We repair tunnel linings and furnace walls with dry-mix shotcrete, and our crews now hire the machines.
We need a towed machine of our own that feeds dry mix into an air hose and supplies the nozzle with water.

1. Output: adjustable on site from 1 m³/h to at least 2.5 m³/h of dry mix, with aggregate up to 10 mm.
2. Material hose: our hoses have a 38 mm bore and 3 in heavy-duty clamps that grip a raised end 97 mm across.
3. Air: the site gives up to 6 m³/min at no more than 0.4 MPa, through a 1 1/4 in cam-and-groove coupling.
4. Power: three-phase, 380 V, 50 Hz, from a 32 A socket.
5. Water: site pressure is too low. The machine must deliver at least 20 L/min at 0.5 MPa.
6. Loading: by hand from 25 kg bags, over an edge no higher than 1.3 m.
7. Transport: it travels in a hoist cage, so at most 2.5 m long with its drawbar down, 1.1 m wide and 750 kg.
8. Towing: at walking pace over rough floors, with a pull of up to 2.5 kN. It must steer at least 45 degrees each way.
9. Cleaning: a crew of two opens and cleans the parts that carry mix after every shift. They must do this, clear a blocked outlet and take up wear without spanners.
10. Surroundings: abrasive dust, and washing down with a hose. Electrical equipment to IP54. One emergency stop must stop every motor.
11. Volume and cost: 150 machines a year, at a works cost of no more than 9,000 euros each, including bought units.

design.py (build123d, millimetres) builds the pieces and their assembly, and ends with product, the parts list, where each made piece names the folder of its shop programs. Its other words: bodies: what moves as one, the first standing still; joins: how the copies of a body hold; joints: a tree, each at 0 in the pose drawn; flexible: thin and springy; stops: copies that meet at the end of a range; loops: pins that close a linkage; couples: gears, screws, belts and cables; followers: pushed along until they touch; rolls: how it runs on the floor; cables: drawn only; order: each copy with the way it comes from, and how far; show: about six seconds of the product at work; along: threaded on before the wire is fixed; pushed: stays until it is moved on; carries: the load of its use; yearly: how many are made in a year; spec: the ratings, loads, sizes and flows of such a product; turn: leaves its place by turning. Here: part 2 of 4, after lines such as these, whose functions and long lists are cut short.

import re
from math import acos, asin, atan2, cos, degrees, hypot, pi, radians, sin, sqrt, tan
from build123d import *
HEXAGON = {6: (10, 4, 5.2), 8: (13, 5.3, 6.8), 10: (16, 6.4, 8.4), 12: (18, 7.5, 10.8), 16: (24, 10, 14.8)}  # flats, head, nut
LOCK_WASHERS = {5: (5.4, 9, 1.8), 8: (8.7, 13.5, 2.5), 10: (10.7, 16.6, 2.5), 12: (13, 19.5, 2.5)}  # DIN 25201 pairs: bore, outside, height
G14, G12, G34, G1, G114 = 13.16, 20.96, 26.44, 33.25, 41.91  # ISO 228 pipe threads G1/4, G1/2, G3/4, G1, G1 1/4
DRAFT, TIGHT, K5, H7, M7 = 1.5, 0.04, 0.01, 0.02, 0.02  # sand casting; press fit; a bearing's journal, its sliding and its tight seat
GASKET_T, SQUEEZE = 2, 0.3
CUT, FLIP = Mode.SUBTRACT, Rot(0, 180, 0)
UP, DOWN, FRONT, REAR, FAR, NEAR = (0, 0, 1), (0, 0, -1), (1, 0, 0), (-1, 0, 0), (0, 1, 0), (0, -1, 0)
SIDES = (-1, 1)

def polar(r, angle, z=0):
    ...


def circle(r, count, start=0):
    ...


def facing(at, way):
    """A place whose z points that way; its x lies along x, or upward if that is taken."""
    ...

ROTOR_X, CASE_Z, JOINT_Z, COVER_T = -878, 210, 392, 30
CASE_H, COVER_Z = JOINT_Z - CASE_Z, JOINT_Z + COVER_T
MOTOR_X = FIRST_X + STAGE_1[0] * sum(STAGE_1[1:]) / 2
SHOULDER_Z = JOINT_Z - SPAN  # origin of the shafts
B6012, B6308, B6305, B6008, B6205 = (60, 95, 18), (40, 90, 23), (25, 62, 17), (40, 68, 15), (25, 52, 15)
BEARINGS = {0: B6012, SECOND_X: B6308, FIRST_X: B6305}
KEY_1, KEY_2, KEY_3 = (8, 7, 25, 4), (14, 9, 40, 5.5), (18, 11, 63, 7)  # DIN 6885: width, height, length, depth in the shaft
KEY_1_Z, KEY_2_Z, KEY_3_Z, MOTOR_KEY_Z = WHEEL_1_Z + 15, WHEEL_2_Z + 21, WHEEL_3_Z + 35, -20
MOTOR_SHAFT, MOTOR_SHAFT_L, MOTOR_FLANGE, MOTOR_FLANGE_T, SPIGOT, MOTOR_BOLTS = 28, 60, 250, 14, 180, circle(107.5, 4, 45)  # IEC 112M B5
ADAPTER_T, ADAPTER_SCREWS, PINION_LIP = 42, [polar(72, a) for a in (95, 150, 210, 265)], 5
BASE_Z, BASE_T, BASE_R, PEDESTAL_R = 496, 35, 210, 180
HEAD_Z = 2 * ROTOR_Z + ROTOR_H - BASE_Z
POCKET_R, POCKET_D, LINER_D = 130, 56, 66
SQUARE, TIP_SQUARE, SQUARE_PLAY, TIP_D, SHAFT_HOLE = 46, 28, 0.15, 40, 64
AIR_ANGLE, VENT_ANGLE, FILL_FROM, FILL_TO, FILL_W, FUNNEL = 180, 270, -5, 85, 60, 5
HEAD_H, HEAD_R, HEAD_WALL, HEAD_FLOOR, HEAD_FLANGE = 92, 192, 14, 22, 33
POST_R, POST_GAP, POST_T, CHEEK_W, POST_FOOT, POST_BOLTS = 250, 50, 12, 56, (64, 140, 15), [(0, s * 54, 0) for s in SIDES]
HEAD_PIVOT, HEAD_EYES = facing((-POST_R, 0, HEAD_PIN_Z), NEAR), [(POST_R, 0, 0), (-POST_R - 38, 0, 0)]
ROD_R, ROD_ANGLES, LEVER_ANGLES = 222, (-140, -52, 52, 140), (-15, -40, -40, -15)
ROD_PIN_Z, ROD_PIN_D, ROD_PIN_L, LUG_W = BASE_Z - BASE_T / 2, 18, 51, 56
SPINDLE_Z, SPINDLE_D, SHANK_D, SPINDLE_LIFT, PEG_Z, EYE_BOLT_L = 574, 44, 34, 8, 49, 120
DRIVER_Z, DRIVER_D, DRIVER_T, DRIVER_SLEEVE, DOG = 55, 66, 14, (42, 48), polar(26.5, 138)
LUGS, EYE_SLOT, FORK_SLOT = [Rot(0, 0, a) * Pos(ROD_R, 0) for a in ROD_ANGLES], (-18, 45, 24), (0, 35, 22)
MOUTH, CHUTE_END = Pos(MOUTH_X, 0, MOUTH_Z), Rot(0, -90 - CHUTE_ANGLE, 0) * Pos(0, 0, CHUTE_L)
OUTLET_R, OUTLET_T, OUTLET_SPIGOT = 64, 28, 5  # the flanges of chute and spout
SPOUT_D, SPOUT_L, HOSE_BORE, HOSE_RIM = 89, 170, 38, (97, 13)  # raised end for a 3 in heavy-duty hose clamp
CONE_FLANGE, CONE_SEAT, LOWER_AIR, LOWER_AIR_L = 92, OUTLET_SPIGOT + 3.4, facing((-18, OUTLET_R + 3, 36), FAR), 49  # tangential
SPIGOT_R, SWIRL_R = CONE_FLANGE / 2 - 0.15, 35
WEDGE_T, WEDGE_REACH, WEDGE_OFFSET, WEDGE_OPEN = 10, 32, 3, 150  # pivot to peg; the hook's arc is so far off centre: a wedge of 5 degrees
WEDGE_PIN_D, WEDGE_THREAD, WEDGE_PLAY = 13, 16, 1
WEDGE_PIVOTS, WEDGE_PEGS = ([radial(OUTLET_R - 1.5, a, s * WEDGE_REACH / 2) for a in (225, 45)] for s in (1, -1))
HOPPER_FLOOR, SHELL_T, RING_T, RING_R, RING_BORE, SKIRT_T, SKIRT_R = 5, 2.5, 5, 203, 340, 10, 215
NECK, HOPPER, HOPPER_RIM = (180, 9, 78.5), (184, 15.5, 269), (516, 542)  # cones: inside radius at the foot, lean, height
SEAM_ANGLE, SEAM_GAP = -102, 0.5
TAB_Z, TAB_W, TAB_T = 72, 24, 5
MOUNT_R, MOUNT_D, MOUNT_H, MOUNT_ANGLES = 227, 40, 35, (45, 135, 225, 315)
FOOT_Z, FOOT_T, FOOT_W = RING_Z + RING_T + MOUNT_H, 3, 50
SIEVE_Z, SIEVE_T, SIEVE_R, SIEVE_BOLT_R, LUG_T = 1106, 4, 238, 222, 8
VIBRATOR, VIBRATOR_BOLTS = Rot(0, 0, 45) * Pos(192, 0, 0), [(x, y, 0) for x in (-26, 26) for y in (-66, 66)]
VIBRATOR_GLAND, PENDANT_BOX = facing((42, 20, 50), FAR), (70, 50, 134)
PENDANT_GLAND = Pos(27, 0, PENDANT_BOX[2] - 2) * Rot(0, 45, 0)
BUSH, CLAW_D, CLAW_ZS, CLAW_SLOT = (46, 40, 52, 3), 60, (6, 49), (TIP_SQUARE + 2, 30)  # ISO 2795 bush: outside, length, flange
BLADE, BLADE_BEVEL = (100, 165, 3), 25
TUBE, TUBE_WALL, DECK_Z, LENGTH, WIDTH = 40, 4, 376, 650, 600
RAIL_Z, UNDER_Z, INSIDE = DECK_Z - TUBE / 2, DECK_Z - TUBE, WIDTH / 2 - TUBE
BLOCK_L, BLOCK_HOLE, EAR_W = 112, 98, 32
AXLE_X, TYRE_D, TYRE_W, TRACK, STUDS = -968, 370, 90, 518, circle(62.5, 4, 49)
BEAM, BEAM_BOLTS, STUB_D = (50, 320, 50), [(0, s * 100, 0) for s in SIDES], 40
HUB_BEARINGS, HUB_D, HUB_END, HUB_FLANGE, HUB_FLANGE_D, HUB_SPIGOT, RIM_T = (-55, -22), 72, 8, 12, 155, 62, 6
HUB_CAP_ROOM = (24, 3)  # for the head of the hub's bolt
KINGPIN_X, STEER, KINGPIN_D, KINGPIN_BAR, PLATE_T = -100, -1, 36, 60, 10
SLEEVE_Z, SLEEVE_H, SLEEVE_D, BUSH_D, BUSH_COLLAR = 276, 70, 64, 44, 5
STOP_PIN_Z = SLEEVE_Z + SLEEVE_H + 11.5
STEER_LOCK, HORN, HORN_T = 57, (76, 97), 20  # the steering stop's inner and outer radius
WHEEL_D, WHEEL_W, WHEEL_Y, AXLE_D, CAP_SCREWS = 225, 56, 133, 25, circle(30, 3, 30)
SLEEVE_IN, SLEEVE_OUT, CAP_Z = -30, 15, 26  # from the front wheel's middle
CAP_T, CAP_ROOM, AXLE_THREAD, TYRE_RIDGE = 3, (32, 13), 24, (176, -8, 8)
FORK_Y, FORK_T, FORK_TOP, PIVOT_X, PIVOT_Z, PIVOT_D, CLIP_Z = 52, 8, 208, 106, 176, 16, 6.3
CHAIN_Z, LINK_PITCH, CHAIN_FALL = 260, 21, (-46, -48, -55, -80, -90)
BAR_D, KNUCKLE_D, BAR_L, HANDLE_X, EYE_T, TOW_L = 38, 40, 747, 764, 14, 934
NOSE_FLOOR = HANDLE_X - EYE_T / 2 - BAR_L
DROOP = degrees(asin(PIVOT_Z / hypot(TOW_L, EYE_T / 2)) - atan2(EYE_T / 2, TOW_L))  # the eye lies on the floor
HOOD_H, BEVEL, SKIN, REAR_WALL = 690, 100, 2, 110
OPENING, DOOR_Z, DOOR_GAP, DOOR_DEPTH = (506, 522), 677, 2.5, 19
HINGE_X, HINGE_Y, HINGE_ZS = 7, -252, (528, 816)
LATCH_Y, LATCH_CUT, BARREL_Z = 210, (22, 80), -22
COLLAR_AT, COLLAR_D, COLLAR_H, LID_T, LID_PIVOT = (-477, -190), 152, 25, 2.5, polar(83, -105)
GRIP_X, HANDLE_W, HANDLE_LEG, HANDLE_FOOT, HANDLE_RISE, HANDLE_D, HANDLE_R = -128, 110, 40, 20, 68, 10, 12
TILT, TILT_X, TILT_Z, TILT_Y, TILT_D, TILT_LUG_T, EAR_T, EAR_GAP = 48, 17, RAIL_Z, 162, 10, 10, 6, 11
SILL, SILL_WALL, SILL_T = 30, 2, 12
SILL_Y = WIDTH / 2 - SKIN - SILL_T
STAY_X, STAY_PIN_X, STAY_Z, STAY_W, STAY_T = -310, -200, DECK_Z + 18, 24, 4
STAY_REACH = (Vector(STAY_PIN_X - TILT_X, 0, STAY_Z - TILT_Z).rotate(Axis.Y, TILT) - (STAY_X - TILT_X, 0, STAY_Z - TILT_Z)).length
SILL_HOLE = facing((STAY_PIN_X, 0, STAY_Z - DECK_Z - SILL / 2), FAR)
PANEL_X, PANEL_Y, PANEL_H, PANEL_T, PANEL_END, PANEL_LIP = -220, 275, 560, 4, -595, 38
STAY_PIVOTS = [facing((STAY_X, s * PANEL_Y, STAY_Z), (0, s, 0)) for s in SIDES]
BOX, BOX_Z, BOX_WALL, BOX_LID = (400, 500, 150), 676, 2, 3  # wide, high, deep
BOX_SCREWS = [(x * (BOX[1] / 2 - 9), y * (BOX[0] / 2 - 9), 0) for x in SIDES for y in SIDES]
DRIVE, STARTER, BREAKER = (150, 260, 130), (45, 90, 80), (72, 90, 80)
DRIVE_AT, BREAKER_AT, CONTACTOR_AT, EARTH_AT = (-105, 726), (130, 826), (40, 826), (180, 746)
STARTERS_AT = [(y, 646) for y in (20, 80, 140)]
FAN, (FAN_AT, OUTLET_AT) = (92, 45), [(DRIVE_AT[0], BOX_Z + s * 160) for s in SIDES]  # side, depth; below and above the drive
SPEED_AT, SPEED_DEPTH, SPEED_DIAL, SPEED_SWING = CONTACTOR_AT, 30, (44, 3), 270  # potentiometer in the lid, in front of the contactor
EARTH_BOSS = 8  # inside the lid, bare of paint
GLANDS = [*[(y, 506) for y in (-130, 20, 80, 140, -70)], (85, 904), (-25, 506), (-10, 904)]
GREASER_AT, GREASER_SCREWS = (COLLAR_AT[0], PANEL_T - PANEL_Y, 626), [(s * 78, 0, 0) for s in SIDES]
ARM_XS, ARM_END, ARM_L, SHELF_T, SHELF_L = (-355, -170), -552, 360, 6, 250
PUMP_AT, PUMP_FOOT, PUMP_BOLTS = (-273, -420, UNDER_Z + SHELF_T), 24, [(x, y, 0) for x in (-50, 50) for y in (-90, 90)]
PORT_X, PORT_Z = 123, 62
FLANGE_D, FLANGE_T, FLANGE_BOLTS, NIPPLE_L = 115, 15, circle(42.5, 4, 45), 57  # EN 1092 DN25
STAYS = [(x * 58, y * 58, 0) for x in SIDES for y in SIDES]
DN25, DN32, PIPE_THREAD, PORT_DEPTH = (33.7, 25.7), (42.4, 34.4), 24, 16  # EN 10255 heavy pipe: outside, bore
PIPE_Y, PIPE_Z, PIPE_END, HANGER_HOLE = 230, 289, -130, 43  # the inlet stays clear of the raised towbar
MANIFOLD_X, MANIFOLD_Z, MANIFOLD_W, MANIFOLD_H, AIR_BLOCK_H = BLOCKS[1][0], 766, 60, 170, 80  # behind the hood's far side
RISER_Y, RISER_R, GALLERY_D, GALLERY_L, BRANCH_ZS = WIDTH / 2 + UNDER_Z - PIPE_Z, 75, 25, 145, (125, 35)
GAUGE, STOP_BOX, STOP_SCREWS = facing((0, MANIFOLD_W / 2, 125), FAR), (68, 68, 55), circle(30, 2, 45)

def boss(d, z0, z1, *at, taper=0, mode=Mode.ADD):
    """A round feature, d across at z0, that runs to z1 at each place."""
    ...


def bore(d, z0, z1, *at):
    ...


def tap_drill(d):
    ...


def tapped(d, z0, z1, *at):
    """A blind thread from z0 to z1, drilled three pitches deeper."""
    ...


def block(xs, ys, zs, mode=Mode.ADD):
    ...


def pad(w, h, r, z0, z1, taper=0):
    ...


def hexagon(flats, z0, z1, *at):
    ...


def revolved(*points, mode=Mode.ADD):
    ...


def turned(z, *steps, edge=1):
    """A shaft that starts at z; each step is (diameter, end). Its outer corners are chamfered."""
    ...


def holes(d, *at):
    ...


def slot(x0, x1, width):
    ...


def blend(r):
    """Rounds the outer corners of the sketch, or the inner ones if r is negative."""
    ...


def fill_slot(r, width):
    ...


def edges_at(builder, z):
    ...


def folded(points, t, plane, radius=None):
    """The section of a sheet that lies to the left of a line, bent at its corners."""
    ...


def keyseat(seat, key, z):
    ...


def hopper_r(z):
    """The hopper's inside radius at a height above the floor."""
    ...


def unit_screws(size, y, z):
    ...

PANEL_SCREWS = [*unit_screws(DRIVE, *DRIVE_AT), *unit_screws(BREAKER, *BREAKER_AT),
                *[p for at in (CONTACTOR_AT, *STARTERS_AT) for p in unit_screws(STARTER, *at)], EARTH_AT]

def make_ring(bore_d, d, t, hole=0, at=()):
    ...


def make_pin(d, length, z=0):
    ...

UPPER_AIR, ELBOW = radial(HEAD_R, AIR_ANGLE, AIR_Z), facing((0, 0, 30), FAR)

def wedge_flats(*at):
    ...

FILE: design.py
def swirl_room(prints=0):
    """The core: the lower air whirls round the rubber cone and leaves past its tip."""
    with BuildPart() as p:
        revolved((0, -prints), (SWIRL_R, -prints), (SWIRL_R, 22), (40, 32), (28, 68), (HOSE_BORE / 2, SPOUT_L - 30), (HOSE_BORE / 2, SPOUT_L + prints), (0, SPOUT_L + prints))
    return p.part

def cast_outlet_spout(stock=0):
    r, rim, end = SPOUT_D / 2, HOSE_RIM[0] / 2, SPOUT_L - HOSE_RIM[1]
    with BuildPart() as p:
        with BuildSketch(Plane.XZ) as half:
            Polygon((0, -1.5 * stock), (SWIRL_R - 1, -1.5 * stock), (OUTLET_R, -stock / 2), (OUTLET_R, OUTLET_T + 2), (r, OUTLET_T + 24), (r, end - 3), (rim, end),
                    (rim, SPOUT_L + stock / 2), (18, SPOUT_L + 1.5 * stock), (0, SPOUT_L + 1.5 * stock), align=None)
            fillet(half.vertices().filter_by_position(Axis.Y, OUTLET_T, SPOUT_L / 2), 14)
        revolve()
        wedge_flats(*WEDGE_PIVOTS)
        boss(36, 0, -LOWER_AIR.position.Y, LOWER_AIR, taper=-5)
    return p.part


def make_outlet_spout():
    with BuildPart() as p:
        add(cast_outlet_spout())
        add(swirl_room(), mode=CUT)
        bore(CONE_FLANGE, 0, CONE_SEAT)
        tapped(10, 0, -WEDGE_THREAD, *WEDGE_PIVOTS)
        bore(tap_drill(G34), 0, -LOWER_AIR_L, LOWER_AIR)
        bore(G34, 0, -PORT_DEPTH, LOWER_AIR)
    return p.part


def make_spout_wedge():
    """Turns on the spout; a tap on its tail draws the hook tight behind the chute's peg, and a tap back frees it."""
    reach = hypot(WEDGE_REACH, WEDGE_OFFSET) + WEDGE_PIN_D / 2
    with BuildPart() as p:
        with BuildSketch() as side:
            Polygon((44, -7), (44, 7), (0, 14), (-20, 26), (-40, 26), (-52, 10), (-50, -14), (0, -14), align=None)
            fillet(side.vertices(), 5)
            with BuildLine(mode=Mode.PRIVATE):
                arc = CenterArc((0, -WEDGE_OFFSET), reach - 7.5, 160, 80)
            SlotArc(arc, 15, mode=CUT)
            holes(WEDGE_PIN_D + 0.3)
        extrude(amount=WEDGE_T)
    return p.part


def make_spout_cone():
    with BuildPart() as p:
        revolved((POCKET_D / 2, 0), (CONE_FLANGE / 2, 0), (CONE_FLANGE / 2, 4), (32, 4), (20, 58), (16, 58))
    return p.part


# Hopper

def rolled(r, lean, height):
    """A cone of sheet; its butt-welded seam lies on +x."""
    with BuildPart() as p:
        with BuildSketch(Plane.XZ), Locations(Pos(r, SHELL_T * sin(radians(lean))) * Rot(0, 0, -lean)):
            Rectangle(SHELL_T, (height - SHELL_T * sin(radians(lean))) / cos(radians(lean)), align=Align.MIN)
        revolve()
        block((0, 2 * r), (-SEAM_GAP / 2, SEAM_GAP / 2), (-1, height + 1), CUT)
    return p.part


def make_hopper_floor():
    """Shuts the head's hollow; the agitator sweeps it into the funnel."""
    with BuildPart() as p:
        with BuildSketch():
            Circle(HEAD_R + TAB_T)
            holes(TIP_D + 2)
            fill_slot(POCKET_R - 5, FILL_W + 5)
        extrude(amount=HOPPER_FLOOR)
    return p.part


def make_neck_tab():
    """Hangs from the hopper's floor and is screwed to the head's wall."""
    top = HEAD_H - TAB_Z - 0.1
    with BuildPart() as p:
        with BuildSketch() as side:
            Polygon((top, -TAB_W / 2), (top, TAB_W / 2), (-22, TAB_W / 2 - 3), (-22, 3 - TAB_W / 2), align=None)
            fillet(side.vertices().group_by(Axis.X)[0], 6)
            holes(9)
        extrude(amount=TAB_T)
    return p.part


def make_neck():
    return rolled(*NECK)


def make_hopper():
    return rolled(*HOPPER)


def make_hopper_rim():
    return make_ring(*HOPPER_RIM, SHELL_T)


def eared_ring(r, ear, hole):
    """A ring that runs out to the four mounts."""
    with BuildSketch() as ring:
        Circle(r)
        for a in MOUNT_ANGLES[:2]:
            SlotCenterToCenter(2 * MOUNT_R, ear, rotation=a)
        blend(-60)
        holes(RING_BORE + 20)
        holes(hole, *[polar(MOUNT_R, a) for a in MOUNT_ANGLES])
    return ring.sketch


def make_neck_ring():
    with BuildPart() as p:
        extrude(eared_ring(RING_R - 3, MOUNT_D + 2, 11), RING_T)
    return p.part


def make_hopper_gasket():
    """A skirt of soft sponge rubber, so that the hopper rides on its mounts; they stand in its holes."""
    with BuildPart() as p:
        extrude(eared_ring(SKIRT_R, MOUNT_D + 26, MOUNT_D), SKIRT_T)
    return p.part


def make_hopper_ring():
    return make_ring(RING_BORE, 2 * RING_R, RING_T)


def make_hopper_foot():
    height = 42
    low, high = (sqrt((hopper_r(FOOT_Z + z) + SHELL_T + 0.2) ** 2 - (FOOT_W / 2 - FOOT_T) ** 2) - MOUNT_R for z in (12, height))
    with BuildPart() as p:
        extrude(folded([(-FOOT_W / 2, height), (-FOOT_W / 2, 0), (FOOT_W / 2, 0), (FOOT_W / 2, height)], FOOT_T, Plane.YZ), 60, both=True)
        with BuildSketch(Plane.XZ):
            Polygon((low, 0), (22, 0), (22, 14), (-12, height), (high, height), (low, 12), align=None)
        extrude(amount=FOOT_W, both=True, mode=Mode.INTERSECT)
        bore(11, 0, FOOT_T)
    return p.part


def make_sieve_lug():
    with BuildPart() as p:
        with BuildSketch():
            with Locations((10, 0)):
                Rectangle(50, 36)
            with Locations((-SIEVE_BOLT_R, 0)):
                Circle(hopper_r(SIEVE_Z - LUG_T), mode=Mode.INTERSECT)
            holes(8)
        extrude(amount=LUG_T)
    return p.part


def make_sieve():
    """Slots of 14 mm pass 10 mm aggregate; solid lanes carry the blades and the vibrator."""
    with BuildPart() as p:
        with BuildSketch():
            Circle(SIEVE_R)
            for sx, sy, y in [(sx, sy, y) for sx in SIDES for sy in SIDES for y in range(18, 200, 20)]:
                end = min(sqrt(205 ** 2 - y ** 2), 145 if sx > 0 and y < 90 else SIEVE_R)
                with Locations(Rot(0, 0, 45) * Pos(sx * (18 + end) / 2, sy * y)):
                    SlotCenterToCenter(end - 18, 14, mode=CUT)
            holes(9, *circle(SIEVE_BOLT_R, 4))
            with Locations(VIBRATOR):
                holes(6.6, *VIBRATOR_BOLTS)
        extrude(amount=SIEVE_T)
    return p.part


def make_bag_blade():
    width, height, t = BLADE
    with BuildPart() as p:
        with BuildSketch():
            Polygon((0, 0), (width, 0), (0, height), align=None)
        extrude(amount=t)
        split(bisect_by=Plane(Pos(width, 0) * Rot(0, 0, degrees(atan2(height, -width))) * Rot(BLADE_BEVEL, 0, 0)), keep=Keep.BOTTOM)
    return p.part


# Chassis

def make_tube(length, mitres=(0, 0), size=TUBE, wall=TUBE_WALL):
    """Square tube along x; a mitre turns the cut about z."""
    with BuildPart() as p:
        with BuildSketch(Plane.YZ.offset(-size)):
            RectangleRounded(size, size, wall + 1)
            RectangleRounded(size - 2 * wall, size - 2 * wall, 1, mode=CUT)
        extrude(amount=length + 2 * size)
        split(bisect_by=Plane((0, 0, 0), z_dir=polar(1, mitres[0])))
        split(bisect_by=Plane((length, 0, 0), z_dir=polar(-1, mitres[1])))
    return p.part


SIDE_RAIL, FRONT_RAIL = (LENGTH - TUBE / 2, (0, 45)), (WIDTH - TUBE, (-45, 45))


def make_side_rail():
    return make_tube(*SIDE_RAIL)


def make_front_rail():
    return make_tube(*FRONT_RAIL)


def make_cross_rail():
    return make_tube(2 * INSIDE)


def make_pump_arm():
    return make_tube(ARM_L)

def make_chassis_block():
    with BuildPart() as p:
        block((0, BLOCK_L), (-TUBE / 2, TUBE / 2), (-TUBE / 2, TUBE / 2))
        bore(12, -TUBE, TUBE, (BLOCK_HOLE, 0))
    return p.part


def make_chassis_pad():
    return make_ring(14, 28, JOINT_Z - DECK_Z)


def make_pump_shelf():
    with BuildPart() as p:
        x, y, _ = PUMP_AT
        block((ARM_XS[0] - TUBE / 2 - x, ARM_XS[1] + TUBE / 2 - x), (ARM_END - y, ARM_END + SHELF_L - y), (0, SHELF_T))
        bore(11, 0, SHELF_T, *PUMP_BOLTS)
    return p.part

def make_kingpin_plate():
    with BuildPart() as p:
        with BuildSketch():
            RectangleRounded(150, 180, 8)
            with Locations((HORN_T / 2 / sin(radians(STEER_LOCK)), 0)):
                Polygon((0, 0), *[polar(200, 180 + s * STEER_LOCK) for s in SIDES], align=None, mode=CUT)
            Circle(HORN[0] - 3)
            holes(SLEEVE_D + 0.3)
        extrude(amount=PLATE_T)
    return p.part


def make_kingpin_sleeve():
    with BuildPart() as p:
        turned(0, (SLEEVE_D, SLEEVE_H))
        bore(BUSH_D, 0, SLEEVE_H)
    return p.part


def make_kingpin_bush():
    with BuildPart() as p:
        turned(-BUSH_COLLAR, (KINGPIN_BAR, 0), (BUSH_D + TIGHT, SLEEVE_H - 1))
        bore(KINGPIN_D, -BUSH_COLLAR, SLEEVE_H)
    return p.part


def make_tilt_lug():
    with BuildPart() as p:
        with BuildSketch():
            Circle(14)
            Rectangle(TILT_X, 28, align=(Align.MAX, Align.CENTER))
            holes(TILT_D + 0.5)
        extrude(amount=TILT_LUG_T)
    return p.part


def make_axle_beam():
    with BuildPart() as p:
        Box(*BEAM)
        bore(17.5, -BEAM[2], BEAM[2], *BEAM_BOLTS)
    return p.part


def make_stub_axle():
    with BuildPart() as p:
        end = HUB_BEARINGS[1] + B6205[2]
        turned((BEAM[1] - TRACK) / 2, (STUB_D, HUB_BEARINGS[0] - 5), (32, HUB_BEARINGS[0]), (B6205[0], end))
        tapped(10, end, end - 20)
    return p.part


def make_hub():
    with BuildPart() as p:
        inner, outer = HUB_BEARINGS
        turned(inner, (HUB_D, -HUB_FLANGE), (HUB_FLANGE_D, 0), (HUB_SPIGOT - 0.2, HUB_END))
        bore(44, inner, HUB_END)
        bore(B6205[1] - M7, inner, inner + B6205[2])
        bore(B6205[1] - M7, outer, HUB_END)
        bore(12, -HUB_FLANGE, 0, *STUDS)
    return p.part


def make_hub_cap():
    with BuildPart() as p:
        turned(-5, (HUB_SPIGOT - 0.2, 0), (B6205[1] + TIGHT, 5))
        bore(HUB_CAP_ROOM[0], 5 - HUB_CAP_ROOM[1], 5)
    return p.part


# Steering and towbar

def make_kingpin():
    with BuildPart() as p:
        turned(-30, (KINGPIN_BAR, SLEEVE_Z - BUSH_COLLAR - WHEEL_D / 2), (KINGPIN_D - 0.1, STOP_PIN_Z + 16 - WHEEL_D / 2))
        bore(AXLE_D, -40, 40, facing((0, 0, 0), FAR))
        bore(12, -40, 40, facing((0, 0, STOP_PIN_Z - WHEEL_D / 2), FAR))
    return p.part


def make_steering_stop():
    """Welded behind the kingpin; at full lock its horn meets a shoulder of the kingpin plate."""
    r, (inner, outer), neck, top = KINGPIN_BAR / 2, HORN, SLEEVE_Z - 2 * BUSH_COLLAR, UNDER_Z - 2
    with BuildPart() as p:
        with BuildSketch():
            Polygon((r, neck - 90), (r + 15, neck - 90), (outer, neck), (outer, top), (inner, top), (inner, top - 15), (r, neck), align=None)
        extrude(amount=HORN_T)
    return p.part


def make_front_axle():
    with BuildPart() as p:
        inner, outer = WHEEL_Y + SLEEVE_IN, WHEEL_Y + SLEEVE_OUT - 1
        turned(-outer - AXLE_THREAD, (12, -outer), (19.95, -inner), (AXLE_D, inner), (19.95, outer), (12, outer + AXLE_THREAD))
    return p.part


def make_fork_plate():
    with BuildPart() as p:
        with BuildSketch() as side:
            Polygon((-28, 84), (30, 84), (PIVOT_X - 30, PIVOT_Z - 28), (PIVOT_X + 36, PIVOT_Z - 28), (PIVOT_X + 36, FORK_TOP), (-28, FORK_TOP), align=None)
            fillet(side.vertices(), 3)
            holes(AXLE_D + 0.3, (0, WHEEL_D / 2))
            holes(PIVOT_D + 0.5, (PIVOT_X, PIVOT_Z))
        extrude(amount=FORK_T)
    return p.part


def make_fork_bridge():
    with BuildPart() as p:
        pad(22, 2 * (FORK_Y + FORK_T), 1, 0, FORK_T)
    return p.part


def make_towbar_knuckle():
    with BuildPart() as p:
        turned(0.5 - FORK_Y, (KNUCKLE_D, FORK_Y - 0.5))
        bore(PIVOT_D + 0.5, -FORK_Y, FORK_Y)
    return p.part


def make_towbar():
    with BuildPart() as p:
        with BuildSketch(Plane.YZ.offset(10)):
            Circle(BAR_D / 2)
            holes(BAR_D - 2 * TUBE_WALL)
        extrude(amount=BAR_L - 10)
        bore(KNUCKLE_D, -BAR_D, BAR_D, facing((0, 0, 0), FAR))
    return p.part


def make_towbar_nose():
    with BuildPart() as p:
        revolved((0, 0), (BAR_D / 2, 0), (BAR_D / 2, 14), (11, 40), (0, 40))
        block((-EYE_T / 2, EYE_T / 2), (-BAR_D, BAR_D), (NOSE_FLOOR, 40), CUT)
    return p.part


def make_tow_handle():
    return make_pin(EYE_T, 320)


def make_tow_eye():
    with BuildPart() as p:
        with BuildSketch():
            Circle(30)
            Rectangle(TOW_L - 30 - HANDLE_X - EYE_T / 2, 60, align=(Align.MAX, Align.CENTER))
            holes(36)
        extrude(amount=EYE_T)
    return p.part


# Hood

HOOD_LINE = [(0, 0), (0, HOOD_H - BEVEL), (-BEVEL, HOOD_H), (-LENGTH, HOOD_H)]


def make_hood_wrapper():
    with BuildPart() as p:
        extrude(folded([*HOOD_LINE, (-LENGTH, HOOD_H - REAR_WALL)], SKIN, Plane.XZ), WIDTH / 2 - SKIN, both=True)
        with BuildSketch(Plane.YZ), Locations((0, DOOR_Z - DECK_Z)):
            RectangleRounded(*OPENING, 2)
        extrude(amount=-SKIN, mode=CUT)
        block((-LENGTH, 36 - LENGTH), (-110, 110), (HOOD_H - 50, HOOD_H), CUT)  # room for the hopper
        bore(COLLAR_D - 8, HOOD_H - SKIN, HOOD_H, COLLAR_AT)
    return p.part


def make_hood_side():
    with BuildPart() as p:
        with BuildSketch() as side:
            Polygon(*HOOD_LINE, (-LENGTH, 0), align=None)
            fillet(side.vertices().filter_by_position(Axis.Y, 1, HOOD_H), 2 * SKIN)
        extrude(amount=SKIN)
    return p.part


def make_front_sill():
    """Backs the sheet under the door, where the ears are welded."""
    return make_tube(2 * SILL_Y, size=SILL, wall=SILL_WALL)


def make_side_sill():
    """Seats the hood on the flat of a side rail, and carries the pin of a stay."""
    with BuildPart() as p:
        block((-LENGTH, -SKIN), (-SILL_T / 2, SILL_T / 2), (-SILL / 2, SILL / 2))
        bore(8, -SILL_T, SILL_T, SILL_HOLE)
    return p.part


def make_hood_stay():
    """The end of its slot holds the open hood, past its balance."""
    with BuildPart() as p:
        with BuildSketch():
            slot(0, STAY_REACH, STAY_W)
            near, far = STAY_PIN_X - STAY_X - 2, STAY_REACH - 0.2
            SlotCenterPoint(((near + far) / 2, 0), (far, 0), 10.4, mode=CUT)
            holes(10.4)
        extrude(amount=STAY_T)
    return p.part


def make_door():
    """A pan whose face lies on z = 0."""
    w, h = (size / 2 - DOOR_GAP for size in OPENING)
    with BuildPart() as p:
        block((-w, w), (-h, h), (0, DOOR_DEPTH))
        fillet(p.edges().group_by(Axis.Z)[0], 2 * SKIN)
        offset(amount=-SKIN, openings=p.faces().sort_by(Axis.Z)[-1])
        with GridLocations(2 * w, 2 * h, 2, 2):
            Box(5 * SKIN, 5 * SKIN, 2 * DOOR_DEPTH, mode=CUT)
        with BuildSketch(), Locations((-LATCH_Y, 0)):
            RectangleRounded(*LATCH_CUT, 8)
        extrude(amount=SKIN, mode=CUT)
    return p.part


STOP_ANGLE = (20, 3, 400)


def make_door_stop():
    leg, wall, length = STOP_ANGLE
    with BuildPart() as p:
        block((0, leg), (0, leg), (-length / 2, length / 2))
        block((wall, leg), (wall, leg), (-length, length), CUT)
    return p.part


def make_tilt_ear():
    with BuildPart() as p:
        with BuildSketch() as side:
            Polygon((-TILT_X, 50), (-TILT_X, 21), (3 - TILT_X, 18), (3 - TILT_X, -8), (-5, -15), (TILT_X, -15), (TILT_X, 22), (8 - TILT_X, 50), align=None)
            fillet(side.vertices().group_by(Axis.X)[-1], 8)
            holes(TILT_D + 0.5)
        extrude(amount=EAR_T)
    return p.part


def make_hood_handle():
    """Its feet lie on the hood, and the grip leans forward."""
    side = [(-HANDLE_FOOT, 0), (0, 0), polar(HANDLE_LEG, HANDLE_RISE)[:2]]
    with BuildPart() as p:
        with BuildLine() as path:
            FilletPolyline(*[(u, 0, w) for u, w in side], *[(u, HANDLE_W, w) for u, w in side[::-1]], radius=HANDLE_R)
        with BuildSketch(Plane(path.line @ 0, z_dir=path.line % 0)):
            Circle(HANDLE_D / 2)
        sweep()
    return p.part


def make_collar():
    return make_ring(COLLAR_D - 8, COLLAR_D, COLLAR_H)


def make_lid_post():
    with BuildPart() as p:
        boss(14, 0, COLLAR_H)
        tapped(6, COLLAR_H, COLLAR_H - 15)
    return p.part


def make_collar_lid():
    with BuildPart() as p:
        with BuildSketch():
            Circle(COLLAR_D / 2 + 3)
            SlotCenterPoint(Vector(LID_PIVOT) / 2, LID_PIVOT, 24)
            holes(8.4, LID_PIVOT)
        extrude(amount=LID_T)
    return p.part


def make_cable_lug():
    with BuildPart() as p:
        with BuildSketch() as side:
            Polygon((-20, 0), (20, 0), (8, 24), (-20, 24), align=None)
            fillet(side.vertices().group_by(Axis.Y)[-1], 6)
            holes(8, (-5, 12))
        extrude(amount=6)
    return p.part


def on_panel(y, z):
    return facing((PANEL_X, y, z), FRONT)


def make_control_panel():
    """Lips stiffen its face, above and below, and the long side, which carries the grease pump."""
    line = [(PANEL_END, PANEL_LIP - PANEL_Y), (PANEL_END, -PANEL_Y), (PANEL_X, -PANEL_Y), (PANEL_X, PANEL_Y), (STAY_X - 20, PANEL_Y)]
    with BuildPart() as p:
        extrude(folded(line, PANEL_T, Plane.XY), PANEL_H, dir=UP)
        back, low, high = PANEL_X - PANEL_LIP, -2 * PANEL_T, PANEL_H + 2 * PANEL_T
        extrude(folded([(back, low), (PANEL_X, low), (PANEL_X, high), (back, high)], PANEL_T, Plane.XZ), INSIDE - 5, both=True)
        with Locations((0, 0, -DECK_Z)):
            bore(5, 0, -PANEL_T, *[on_panel(*at) for at in PANEL_SCREWS])
            bore(8.4, 0, -PANEL_T, *STAY_PIVOTS)
            bore(20.5, 0, -PANEL_T, *[on_panel(*at) for at in GLANDS])
            with Locations(facing(GREASER_AT, FAR)):
                bore(6.6, 0, -PANEL_T, *GREASER_SCREWS)
    return p.part


# Pipework

def make_counter_flange():
    return make_ring(26, FLANGE_D, FLANGE_T, 14, FLANGE_BOLTS)


def make_flange_gasket():
    return make_ring(26, FLANGE_D, GASKET_T, 13, FLANGE_BOLTS)


def make_water_nipple():
    with BuildPart() as p:
        turned(0, (DN25[0], NIPPLE_L - PIPE_THREAD), (G1, NIPPLE_L))
        bore(DN25[1], 0, NIPPLE_L)
    return p.part


def make_air_pipe():
    length = PIPE_END - MANIFOLD_X - MANIFOLD_W / 2 + PORT_DEPTH
    with BuildPart() as p:
        turned(0, (G114, PIPE_THREAD), (DN32[0], length - PIPE_THREAD), (G114, length))
        bore(DN32[1], 0, length)
    return p.part


def make_pipe_hanger():
    with BuildPart() as p:
        with BuildSketch():
            Circle(30)
            Rectangle(60, UNDER_Z - PIPE_Z, align=(Align.CENTER, Align.MIN))
            holes(HANGER_HOLE)
        extrude(amount=6)
    return p.part


BRANCHES = [facing((-MANIFOLD_W / 2, 0, z), REAR) for z in BRANCH_ZS]
INLET, RISER_FOOT = facing((MANIFOLD_W / 2, 0, 0), FRONT), facing((0, MANIFOLD_W / 2, 0), FAR)
RISER = (RISER_Y - PIPE_Y - MANIFOLD_W / 2, MANIFOLD_Z - PIPE_Z)  # out and up


def make_air_block():
    with BuildPart() as p:
        with Locations((0, 0, UNDER_Z - PIPE_Z - AIR_BLOCK_H / 2)):
            Box(MANIFOLD_W, MANIFOLD_W, AIR_BLOCK_H)
        with Locations(INLET):
            bore(G114, 0, -PORT_DEPTH)
            bore(tap_drill(G114), 0, -PIPE_THREAD)
            boss(tap_drill(G114), -PIPE_THREAD, -PIPE_THREAD - 11, taper=59, mode=CUT)
        with Locations(RISER_FOOT * lift(-MANIFOLD_W / 2)):
            bore(GALLERY_D, 0, MANIFOLD_W / 2)
            boss(GALLERY_D, 0, -7, taper=59, mode=CUT)
    return p.part


def make_riser():
    with BuildPart() as p:
        with BuildLine(Plane.YZ):
            FilletPolyline((0, 0), (RISER[0], 0), RISER, radius=RISER_R)
        with BuildSketch(Plane.XZ):
            Circle(DN32[0] / 2)
            holes(DN32[1])
        sweep()
    return p.part


def make_manifold():
    with BuildPart() as p:
        block(*[(-MANIFOLD_W / 2, MANIFOLD_W / 2)] * 2, (0, MANIFOLD_H))
        bore(GALLERY_D, 0, GALLERY_L)
        bore(tap_drill(G34), 0, -MANIFOLD_W / 2, *BRANCHES)
        bore(G34, 0, -PORT_DEPTH, *BRANCHES)
        bore(G14, 0, -MANIFOLD_W / 2, GAUGE)
        tapped(5, MANIFOLD_H, MANIFOLD_H - 9, *STOP_SCREWS)
    return p.part


# Standard parts

def make_bolt(d, length):
    with BuildPart() as p:
        boss(d, 0, -length)
        hexagon(HEXAGON[d][0], 0, HEXAGON[d][1])
    return p.part


def make_screw(d, length, head, height=None):
    with BuildPart() as p:
        turned(-length, (d, 0), (head, height or d), edge=0.6)
    return p.part


def make_shoulder_screw(d, shoulder):
    length, neck, head, height = {6: (9, 8, 13, 3.1), 8: (11, 10, 16, 3.8), 10: (13.5, WEDGE_PIN_D, 20, 4.6)}[d]
    with BuildPart() as p:
        turned(-length, (d, 0), (neck, shoulder), (head, shoulder + height), edge=0.2)
        block((-head, head), (-d / 8, d / 8), (shoulder + height / 2, shoulder + height), CUT)
    return p.part


def make_agitator_bush():
    d, length, flange, t = BUSH
    with BuildPart() as p:
        turned(0, (flange, t), (d, length), edge=0.5)
        bore(TIP_D, 0, length)
    return p.part


def make_sunk_screw():
    with BuildPart() as p:
        revolved((0, 0), (8.96, 0), (4, -4.96), (4, -25), (0, -25))
    return p.part


def make_nut(d, insert=0):
    with BuildPart() as p:
        flats, _, height = HEXAGON[d]
        hexagon(flats, 0, height)
        boss(flats - 1, 0, height + insert)
        bore(d, 0, height + insert)
    return p.part


def make_dome_nut():
    with BuildPart() as p:
        boss(22.8, 0, 32)
        fillet(p.edges().sort_by(Axis.Z)[-1], 11)
        hexagon(24, 0, 12.8)
        bore(16, 0, 19.2)
    return p.part


def make_bearing(size, outer, balls=True):
    d, outside, width = size
    race, ridge, play = d + 0.32 * (outside - d), d + 0.7 * (outside - d), 0.05
    with BuildPart() as p:
        add(make_ring(race + 0.5, outside, width) if outer else make_ring(d, race, width))
        if balls and outer:
            bore(ridge + 2 * play, width / 4 - play, 3 * width / 4 + play)
        elif balls:
            add(lift(width / 4) * make_ring(d, ridge, width / 2))
    return p.part


def make_lock_washer(d):
    return make_ring(*LOCK_WASHERS[d])


def make_key(key):
    with BuildPart() as p:
        with BuildSketch():
            SlotOverall(key[2], key[0])
        extrude(amount=key[1])
    return p.part


def make_eye_bolt():
    with BuildPart() as p:
        boss(20, 0, EYE_BOLT_L)
        with Locations(facing((0, 0, 0), FAR)):
            boss(40, -11, 11)
            bore(ROD_PIN_D, -11, 11)
    return p.part


def make_bellows():
    with BuildPart() as p:
        revolved((9.8, 0), *[(17 if k % 2 else 12.5, 4 * k) for k in range(17)], (12.5, 74), (9.8, 74))
    return p.part


def make_clevis_pin(d, length):
    with BuildPart() as p:
        turned(-length, (d, 0), (d + 8, 4))
        bore(3.2, -d, d, facing((0, 0, CLIP_Z - length), FRONT))
    return p.part


def make_spring_clip(d):
    """The straight leg passes through a pin; the bent one presses on its side."""
    peak = (d / 2 + 1.1) * sqrt(2)
    with BuildPart() as p:
        with BuildLine() as wire:
            FilletPolyline((-peak - 10, 0), (peak + 10, 0), (peak + 10, 9), (peak + 3, 9), (peak - 3, 3), (0, peak), (3 - peak, 3), (-peak - 4, 7), radius=3)
        with BuildSketch(Plane(wire.line @ 0, z_dir=wire.line % 0)):
            Circle(1.25)
        sweep()
    return p.part


def make_mount():
    with BuildPart() as p:
        turned(-18, (10, 0), (MOUNT_D, MOUNT_H), (10, MOUNT_H + 18))
    return p.part


def make_chain():
    """A loop that falls from the kingpin over the fork's near plate, and hangs inside the wheel."""
    with BuildPart() as link:
        with BuildSketch() as oval:
            SlotOverall(LINK_PITCH + 3, 11)
        with BuildSketch(Plane((0, 5.5, 0), z_dir=FRONT)) as wire:
            Circle(2)
        sweep(wire.sketch, oval.sketch.wire())
    with BuildPart() as p:
        at = Vector(KINGPIN_BAR / 2 - 3, 0)
        for k, angle in enumerate(CHAIN_FALL):
            with Locations(*[Pos(at + polar(LINK_PITCH / 2, angle, s * LINK_PITCH / 2)) * Rot(0, 0, angle) * Rot(90 * (k % 2), 0, 0) for s in SIDES]):
                add(link.part)
            at += polar(LINK_PITCH, angle)
        with Locations(Pos(at + (0, -4)) * Rot(0, 90, 0)):
            add(link.part)
        bore(KINGPIN_BAR, -50, 50, facing((0, 0, 0), FAR))  # the end links are welded on here
    return p.part


def make_fitting(d, flats, tail, length, bore_d):
    """A male thread, a hexagon and a hose tail."""
    with BuildPart() as p:
        turned(-min(d, 12), (d, 2), (tail, length))
        hexagon(flats, 2, 10)
        if bore_d:
            bore(bore_d, -12, length)
    return p.part


def make_plug(d, flats):
    with BuildPart() as p:
        boss(d, 0, -12)
        hexagon(flats, 0, 8)
    return p.part


def make_breather():
    with BuildPart() as p:
        add(make_plug(G12, 27))
        turned(8, (16, 14), (26, 24))
        bore(6, -12, 13)
        bore(3, -10, 10, facing((0, 0, 11), FAR))
    return p.part


def make_sight_glass():
    with BuildPart() as p:
        add(make_plug(G12, 27))
        bore(16, 6, 8)
    return p.part


def make_elbow_nut():
    """Screwed home by its hexagon, while the elbow swivels on it."""
    return make_fitting(G34, 32, 24, 18, 19)


def make_elbow_tail():
    with BuildPart() as p:
        turned(10, (32, ELBOW.position.Z + 16))
        boss(25, 0, 55, ELBOW)
        bore(24, 10, 18)
        bore(19, 10, ELBOW.position.Z + 10)
        bore(18, 0, 55, ELBOW)
    return p.part

def make_gland():
    with BuildPart() as p:
        turned(-12, (20, 0), (23, 22))
        hexagon(24, 0, 5)
        bore(14, -12, 22)
    return p.part


def make_lock_nut(d):
    with BuildPart() as p:
        hexagon(d + 6, 0, 5)
        bore(d, 0, 5)
    return p.part


# Bought units

def make_tyre():
    r, w = TYRE_D / 2, TYRE_W / 2
    with BuildPart() as p:
        with BuildSketch(Plane.XZ) as section:
            Polygon((104, -42), (150, -w), (r - 11, 3 - w), (r, -20), (r, 20), (r - 11, w - 3), (150, w), (104, 42), align=None)
            fillet(section.vertices().filter_by_position(Axis.X, 140, r), 8)
        revolve()
        for s in SIDES:
            with Locations((0, 0, s * (w - 2))):
                Torus(162, 2)
            with PolarLocations(r, 24, 3.75 * s):
                block((-14, 5), (-5, 5), (s * 10, s * TYRE_W), CUT)
    return p.part

def make_rim():
    with BuildPart() as p:
        revolved((HUB_SPIGOT / 2, 0), (92, 0), (99, -42), (104, -42), (104, 42), (113, 42.6), (113, 46), (102, 46), (98, 26), (92, 23), (88, RIM_T), (HUB_SPIGOT / 2, RIM_T))
        bore(13, 0, RIM_T, *STUDS)
    return p.part


def make_front_tyre():
    with BuildPart() as p:
        add(make_ring(160, WHEEL_D, WHEEL_W).moved(Pos(0, 0, -WHEEL_W / 2)))
        fillet(p.edges().filter_by(GeomType.CIRCLE).group_by(SortBy.RADIUS)[-1], 14)
        bore(*TYRE_RIDGE)
    return p.part


def make_front_centre():
    with BuildPart() as p:
        revolved((16, -28), (39, -28), (43, -5), (69, -5), (74, -27), (80, -27), (80, 27), (74, 27), (69, 5), (43, 5), (39, CAP_Z), (16, CAP_Z))
        with BuildSketch():
            Circle(TYRE_RIDGE[0] / 2)
            holes(150)
        extrude(amount=TYRE_RIDGE[2], both=True)
        bore(5, CAP_Z, CAP_Z - 12, *CAP_SCREWS)
    return p.part


def make_front_cap():
    with BuildPart() as p:
        turned(0, (76, CAP_T), (42, CAP_ROOM[1] + CAP_T))
        bore(CAP_ROOM[0], 0, CAP_ROOM[1])
        bore(5.5, 0, CAP_T, *CAP_SCREWS)
    return p.part


def make_motor():
    with BuildPart() as p:
        turned(-4, (SPIGOT, 0), (MOTOR_FLANGE, MOTOR_FLANGE_T), (170, 60), (196, 250), (226, 445), edge=2)
        with PolarLocations(104, 24, 7.5):
            block((-8, 8), (-2, 2), (62, 250))
        block((-55, 55), (90, 175), (90, 200))
        block((100, 130), (-25, 25), (385, 435))  # terminal box of the separately driven fan
        bore(SPIGOT - 20, -4, 0.5)
        bore(MOTOR_SHAFT + 4.2, 0, 40)
        bore(14.5, 0, MOTOR_FLANGE_T, *MOTOR_BOLTS)
    return p.part


def make_motor_shaft():
    with BuildPart() as p:
        turned(-MOTOR_SHAFT_L, (MOTOR_SHAFT, 0), (MOTOR_SHAFT + 4, 39.8))
        keyseat(MOTOR_SHAFT, KEY_1, MOTOR_KEY_Z)
    return p.part


PORTS = [facing((s * PORT_X, 0, PORT_Z), (s, 0, 0)) for s in SIDES]


def make_pump_base():
    with BuildPart() as p:
        pad(140, 216, 20, 0, PUMP_FOOT)
        pad(142, 148, 28, PUMP_FOOT, 107)
        block((-35, 35), (-110, 110), (0, 6), CUT)
        bore(12, 0, PUMP_FOOT, *PUMP_BOLTS)
        with Locations(*PORTS):
            boss(52, 0, -60)
            boss(FLANGE_D, 0, -FLANGE_T)
            bore(14, 0, -FLANGE_T, *FLANGE_BOLTS)
            bore(26, 0, -PORT_X)
    return p.part


def make_pump_sleeve():
    with BuildPart() as p:
        boss(136, 107, 245)
    return p.part


def make_pump_head():
    with BuildPart() as p:
        revolved((0, 275), (72, 275), (69, 384), (70, 384), (70, 396), (0, 396))
        block((-46, 46), (-80, 80), (275, 384), CUT)
        revolved((0, 275), (70, 275), (44, 310), (0, 310))
        pad(148, 148, 22, 245, 275)
        boss(30, 0, 70, facing((0, 0, 293), NEAR))
        block((70, 76), (-30, 30), (246, 286))  # rating plate
        bore(11, 245, 275, *STAYS)
    return p.part


def make_pump_stay():
    with BuildPart() as p:
        boss(11, 107, 290)
        hexagon(18, 275, 286)
    return p.part


def make_pump_plug():
    with BuildPart() as p:
        hexagon(22, 0, 8)
        boss(11, 8, 15)
    return p.part


def make_pump_guard():
    with BuildPart() as p:
        turned(314, (108, 328), (111, 332), (108, 368), (111, 372), (108, 384))
        block((-46, 46), (-80, 80), (300, 400), Mode.INTERSECT)
        boss(9, 0, 45, *[facing((x, 0, 350), way) for x in (-39, 39) for way in (NEAR, FAR)])
    return p.part


def make_pump_motor():
    with BuildPart() as p:
        turned(396, (138, 432), (130, 572))
        with PolarLocations(0, 4), GridLocations(0, 11, 1, 9):
            block((40, 76), (-1.5, 1.5), (432, 572))
        boss(16, 420, 440, *circle(72, 4, 45))
        block((-116, -60), (-45, 45), (430, 522))  # terminal box
    return p.part


def make_pump_cowl():
    with BuildPart() as p:
        with BuildSketch(Plane.XY.offset(572)) as plan:
            Rectangle(162, 162)
            chamfer(plan.vertices(), 32)
            fillet(plan.vertices(), 24)
        extrude(amount=84)
        revolved((0, 572), (100, 572), (100, 640), (66, 656), (0, 656), mode=Mode.INTERSECT)
        with BuildSketch(Plane.XY.offset(656)):
            for r in range(62, 16, -9):
                Circle(r)
                Circle(r - 5, mode=CUT)
            with PolarLocations(40, 16):
                Rectangle(60, 3, mode=CUT)
        extrude(amount=-6, mode=CUT)
    return p.part


def make_pump_box_lid():
    with BuildPart() as p:
        block((-132, -116), (-46, 46), (429, 523))
        chamfer(p.edges().group_by(Axis.X)[0], 5)
    return p.part


def make_pump_plate():
    with BuildPart() as p:
        block((-42, -8), (-77, -76), (458, 542))
    return p.part


def make_water_coupling():
    with BuildPart() as p:
        turned(-16, (39, 14), (33, 26), (29, 36))
        hexagon(38, -6, 8)
        bore(G1, -16, 0)
        bore(16, 0, 36)
    return p.part


def make_valve_body(size, male=False):
    """Along z, with its stem toward +y."""
    d, bore_d, length, _ = size
    with BuildPart() as p:
        boss(d + 10, -length / 4, length / 4)
        hexagon(d + 6, -length / 2, length / 2)
        boss(20, 0, d / 2 + 14, facing((0, 0, 0), FAR))
        bore(G34 if male else d, length / 2, 0.3 * length - 1)
        if male:
            boss(d, -length / 2, -length / 2 - 14)
        else:
            bore(d, -length / 2, 1 - 0.3 * length)
        bore(bore_d, -length, length)
        Sphere(0.75 * bore_d, mode=CUT)
        bore(10.1, 0, length, facing((0, 0, 0), FAR))
    return p.part


def make_valve_lever(size):
    d, bore_d, _, lever = size
    with BuildPart() as p:
        Sphere(0.75 * bore_d - 0.05)
        stem = facing((0, d / 2 + 17, 0), FAR)
        boss(10, -d / 2 - 17, 10, stem)
        bore(bore_d, -d, d)
        with BuildSketch(Plane(stem)):
            SlotCenterPoint((0, -lever / 2), (0, 0), lever / 5)
        extrude(amount=5)
    return p.part


def make_cam_coupling():
    with BuildPart() as p:
        turned(-16, (G114, 2), (50, 14), (58, 34), (54, 52), (56, 56), (52, 72))
        for s in SIDES:
            block((-7, 7), (s * 24, s * 36), (16, 34))
            block((-5, 5), (s * 30, s * 36), (34, 78))
            with Locations(facing((0, s * 33, 85), FAR)):
                Torus(11, 1.2)
        bore(32, -16, 72)
        bore(45, 30, 72)
    return p.part


def make_vibrator():
    """A ribbed stator between the domed covers of its weights, on four feet, with a terminal box."""
    with BuildPart() as motor:
        turned(-58, (68, -28), (76, -22), (62, 22), (76, 28), (68, 58), edge=0)
        fillet([*edges_at(motor, -58), *edges_at(motor, 58)], 20)
        boss(72, -1.5, 1.5, *[(0, 0, z) for z in (-14, -7, 0, 7, 14)])
        boss(8, -32, 32, *circle(36, 4, 45))
    with BuildPart() as p:
        add(facing((0, 0, 42), FAR) * motor.part)
        pad(68, 150, 8, 0, 8)
        with GridLocations(0, 150, 1, 2):
            Box(28, 60, 16, mode=CUT)
        pad(44, 56, 4, 0, 24)
        with Locations(facing((24, 0, 50), FRONT)):
            add(make_box(36, 40, 28))
        boss(14, 0, 14, VIBRATOR_GLAND)
        bore(6.6, 0, 8, *VIBRATOR_BOLTS)
    return p.part


def make_pendant():
    """A case of two halves with a start and a stop button, and a collar for the mushroom."""
    w, d, h = PENDANT_BOX
    with BuildPart() as p:
        add(make_box(w, d, h))
        with BuildSketch(Plane.XZ.offset(8)) as seam, Locations((0, h / 2)):
            Rectangle(w + 2, h + 2)
            RectangleRounded(w - 2, h - 2, 5, mode=CUT)
        extrude(seam.sketch, 1.5, mode=CUT)
        for d_button, out in ((28, 3), (20, 7)):
            boss(d_button, 0, out, *[facing((0, -d / 2, z), NEAR) for z in (h - 30, h - 68)])
        boss(26, h, h + 8)
        bore(20, 0, 20, PENDANT_GLAND)
    return p.part


def make_pendant_button():
    with BuildPart() as p:
        boss(18, 0, 5)
        boss(34, 5, 17)
        fillet(edges_at(p, 17), 10)
    return p.part


def make_pendant_gland():
    with BuildPart() as p:
        turned(0, (19, 14), (15, 24), edge=2)
        bore(9, 12, 24)
    return p.part


def make_dust_bag():
    with BuildPart() as p:
        roll = facing((0, 0, 0), FRONT)
        boss(74, -48, 40, roll)
        fillet(p.edges().filter_by(GeomType.CIRCLE), 14)
        with Locations(roll * lift(40)):
            Torus(18, 3, mode=CUT)
        with Locations((40, 14, -4), (36, 32, -14), (14, 36, 6), (48, 2, 8)):
            Sphere(13)
        bore(30, 0, -50)
    return p.part


def make_box(w, h, height):
    with BuildPart() as p:
        pad(w, h, 10, 0, height)
        fillet(p.edges().group_by(Axis.Z)[-1], 6)
    return p.part


def on_box(y, z):
    return z - BOX_Z, -y


def make_switch_box():
    """The screws of the switchgear pass through its back into the panel."""
    w, h, depth = BOX
    with BuildPart() as p:
        pad(h, w, 6, 0, depth)
        offset(amount=-BOX_WALL, openings=p.faces().sort_by(Axis.Z)[-1])
        boss(16, 0, depth, *BOX_SCREWS)
        bore(5, depth, depth - 10, *BOX_SCREWS)
        bore(5.5, 0, BOX_WALL, *[on_box(*at) for at in PANEL_SCREWS])
        bore(20.5, 0, BOX_WALL, *[on_box(*at) for at in GLANDS])
    return p.part


def grille():
    block((-55, 55), (-55, 55), (BOX_LID, 14))
    with GridLocations(14, 0, 7, 1):
        block((-3, 3), (-45, 45), (0, 14), CUT)


def make_filter_fan():
    """Blows into the switch box, under the drive; two arms snap behind the lid."""
    side, depth = FAN
    with BuildPart() as p:
        grille()
        pad(side, side, 4, -depth, BOX_LID)
        bore(side - 4, -depth, BOX_LID)
        block((-side, side), (-8, 8), (-30, 2), CUT)
        with BuildSketch(Plane.XZ):
            with Locations((side / 2, 0)):
                Polygon((-2, -30), (0, -30), (0, -6), (0.7, 0), (-2, 0), align=None)
            mirror(about=Plane.YZ)
        extrude(amount=6, both=True)
    return p.part


def make_box_lid():
    with BuildPart() as p:
        pad(BOX[1], BOX[0], 6, 0, BOX_LID)
        with Locations(on_box(*OUTLET_AT)):
            grille()
        with Locations(on_box(*FAN_AT)):
            Box(FAN[0] + 0.2, FAN[0] + 0.2, 2 * BOX_LID, mode=CUT)
        bore(5.5, 0, BOX_LID, *BOX_SCREWS)
        bore(22.5, 0, BOX_LID, *[on_box(*at) for at in (BREAKER_AT, *STARTERS_AT, SPEED_AT)])
        boss(14, 0, -EARTH_BOSS, on_box(*EARTH_AT))
        bore(5, 0, -EARTH_BOSS, on_box(*EARTH_AT))
    return p.part


def make_switch_handle():
    with BuildPart() as p:
        turned(BOX_WALL + STARTER[2] - BOX[2] - BOX_LID, (8, -10), (22, 0), (44, 5))
        block((-20, 20), (-6, 6), (5, 24))
    return p.part


def make_speed_dial():
    """Sets the drive's frequency, and so the output; a tick for each tenth."""
    d, t = SPEED_DIAL
    with BuildPart() as p:
        turned(-SPEED_DEPTH, (20, -10), (22, 0), (d, t))
        bore(6.1, t, -10)
        with PolarLocations(d / 2 - 5, 11, -SPEED_SWING / 2, SPEED_SWING, endpoint=True):
            block((-2.5, 2.5), (-0.5, 0.5), (t - 0.3, t), CUT)
    return p.part


def make_speed_knob():
    with BuildPart() as p:
        turned(-10, (6, SPEED_DIAL[1] + 0.5), (26, 20))
        with Locations(Rot(0, 0, SPEED_SWING / 2)):
            block((3, 13), (-0.5, 0.5), (19.5, 20), CUT)
    return p.part


def make_stop_box():
    with BuildPart() as p:
        add(make_box(*STOP_BOX))
        bore(5.5, 0, 4, *STOP_SCREWS)
        bore(10.5, 4, STOP_BOX[2], *STOP_SCREWS)
    return p.part


def make_stop_button():
    with BuildPart() as p:
        turned(0, (24, 12), (40, 24), edge=3)
    return p.part


def make_unit(size):
    """A switch unit, on a back plate with a screw above and below."""
    w, h, depth = size
    with BuildPart() as p:
        pad(h + 32, w, 3, 0, 4)
        pad(h, w, 3, 0, depth - 8)
        pad(h / 2, w - 12, 3, 0, depth)
        bore(5.5, 0, 4, *[(z, y) for y, z in unit_screws(size, 0, 0)])
    return p.part


def make_grease_pump():
    with BuildPart() as p:
        block((-90, 90), (0, 6), (-50, 50))
        block((-62, 62), (0, 148), (-50, 50))
        boss(116, 50, 220, (0, COLLAR_AT[1] - GREASER_AT[1]))
        with Locations(facing((0, 0, 0), FAR)):
            bore(6.6, 0, 6, *GREASER_SCREWS)
    return p.part


# Places

def stack(z, at=(0, 0, 0)):
    return Pos(ROTOR_X, 0, z) * Pos(at)


def copies(piece, *places):
    """One copy for each way of taking a place from every list in turn."""
    chain = [Location()]
    for level in places:
        chain = [a * Location(b) for a in chain for b in (level if isinstance(level, list) else [level])]
    return [place * piece for place in chain]


def lift(z):
    return Pos(0, 0, z)


def over_washer(d):
    return lift(LOCK_WASHERS[d][2])


MOTOR = stack(COVER_Z + ADAPTER_T, (MOTOR_X, 0, 0))
MAIN, SECOND, FIRST = (stack(SHOULDER_Z, (x, 0, 0)) for x in BEARINGS)
RODS = [stack(0) * lug for lug in LUGS]
SPINDLES = [rod * lift(SPINDLE_Z) * Rot(0, 0, a) for rod, a in zip(RODS, LEVER_ANGLES)]
DRIVERS = [spindle * lift(DRIVER_Z) for spindle in SPINDLES]
CHUTE = stack(BASE_Z) * MOUTH
SPOUT = CHUTE * CHUTE_END
WEDGES = [SPOUT * at * lift(WEDGE_PLAY) for at in WEDGE_PIVOTS]
HEAD = stack(HEAD_Z)
HEAD_PIN, HEAD_PIN_L = HEAD * HEAD_PIVOT * lift(POST_GAP / 2 + POST_T), POST_GAP + 2 * POST_T + 8
MOUNTS = [stack(0) * Rot(0, 0, a) * Pos(MOUNT_R, 0) for a in MOUNT_ANGLES]
SIEVE_TOP = stack(SIEVE_Z + SIEVE_T)
QUARTERS = [Rot(0, 0, 90 * k) for k in range(4)]
PENDANT, PLUG = SIEVE_TOP * Pos(-22, 90) * Rot(0, 0, 20), SIEVE_TOP * Pos(-88, 0)
REAR_WHEELS = [facing((AXLE_X, s * TRACK / 2, TYRE_D / 2), (0, s, 0)) for s in SIDES]
STEERING = Pos(KINGPIN_X, 0) * Rot(0, 0, STEER)
FRONT_WHEELS = [STEERING * facing((0, s * WHEEL_Y, WHEEL_D / 2), (0, s, 0)) for s in SIDES]
PIVOT = STEERING * Pos(PIVOT_X, 0, PIVOT_Z)
TOWBAR = PIVOT * Rot(0, DROOP, 0)
TOW_PIN, TOW_PIN_L = PIVOT * facing((0, FORK_Y + FORK_T, 0), FAR) * Rot(0, 0, -120), 2 * (FORK_Y + FORK_T) + 8
TILT_PINS, TILT_PIN_L = [facing((TILT_X, s * (TILT_Y + EAR_GAP / 2 + EAR_T), TILT_Z), (0, s, 0)) * Rot(0, 0, -110 * s) for s in SIDES], EAR_GAP + 2 * EAR_T + 8
STAY_PINS = [facing((STAY_PIN_X, s * SILL_Y, STAY_Z), (0, -s, 0)) for s in SIDES]
SWITCH_BOX, UNITS = on_panel(0, BOX_Z), Pos(BOX_WALL, 0)
HANDLES = [on_panel(*at) * lift(BOX[2]) for at in (BREAKER_AT, *STARTERS_AT)]
SPEED = on_panel(*SPEED_AT) * lift(BOX[2] + BOX_LID)
EARTHS = [UNITS * on_panel(*EARTH_AT), on_panel(*EARTH_AT) * lift(BOX[2] - EARTH_BOSS) * FLIP]
DOOR = Plane((0, 0, DOOR_Z), x_dir=NEAR, z_dir=REAR).location
HINGES = [Pos(HINGE_X, HINGE_Y, z) for z in HINGE_ZS]
LATCH = Pos(0, LATCH_Y, DOOR_Z)
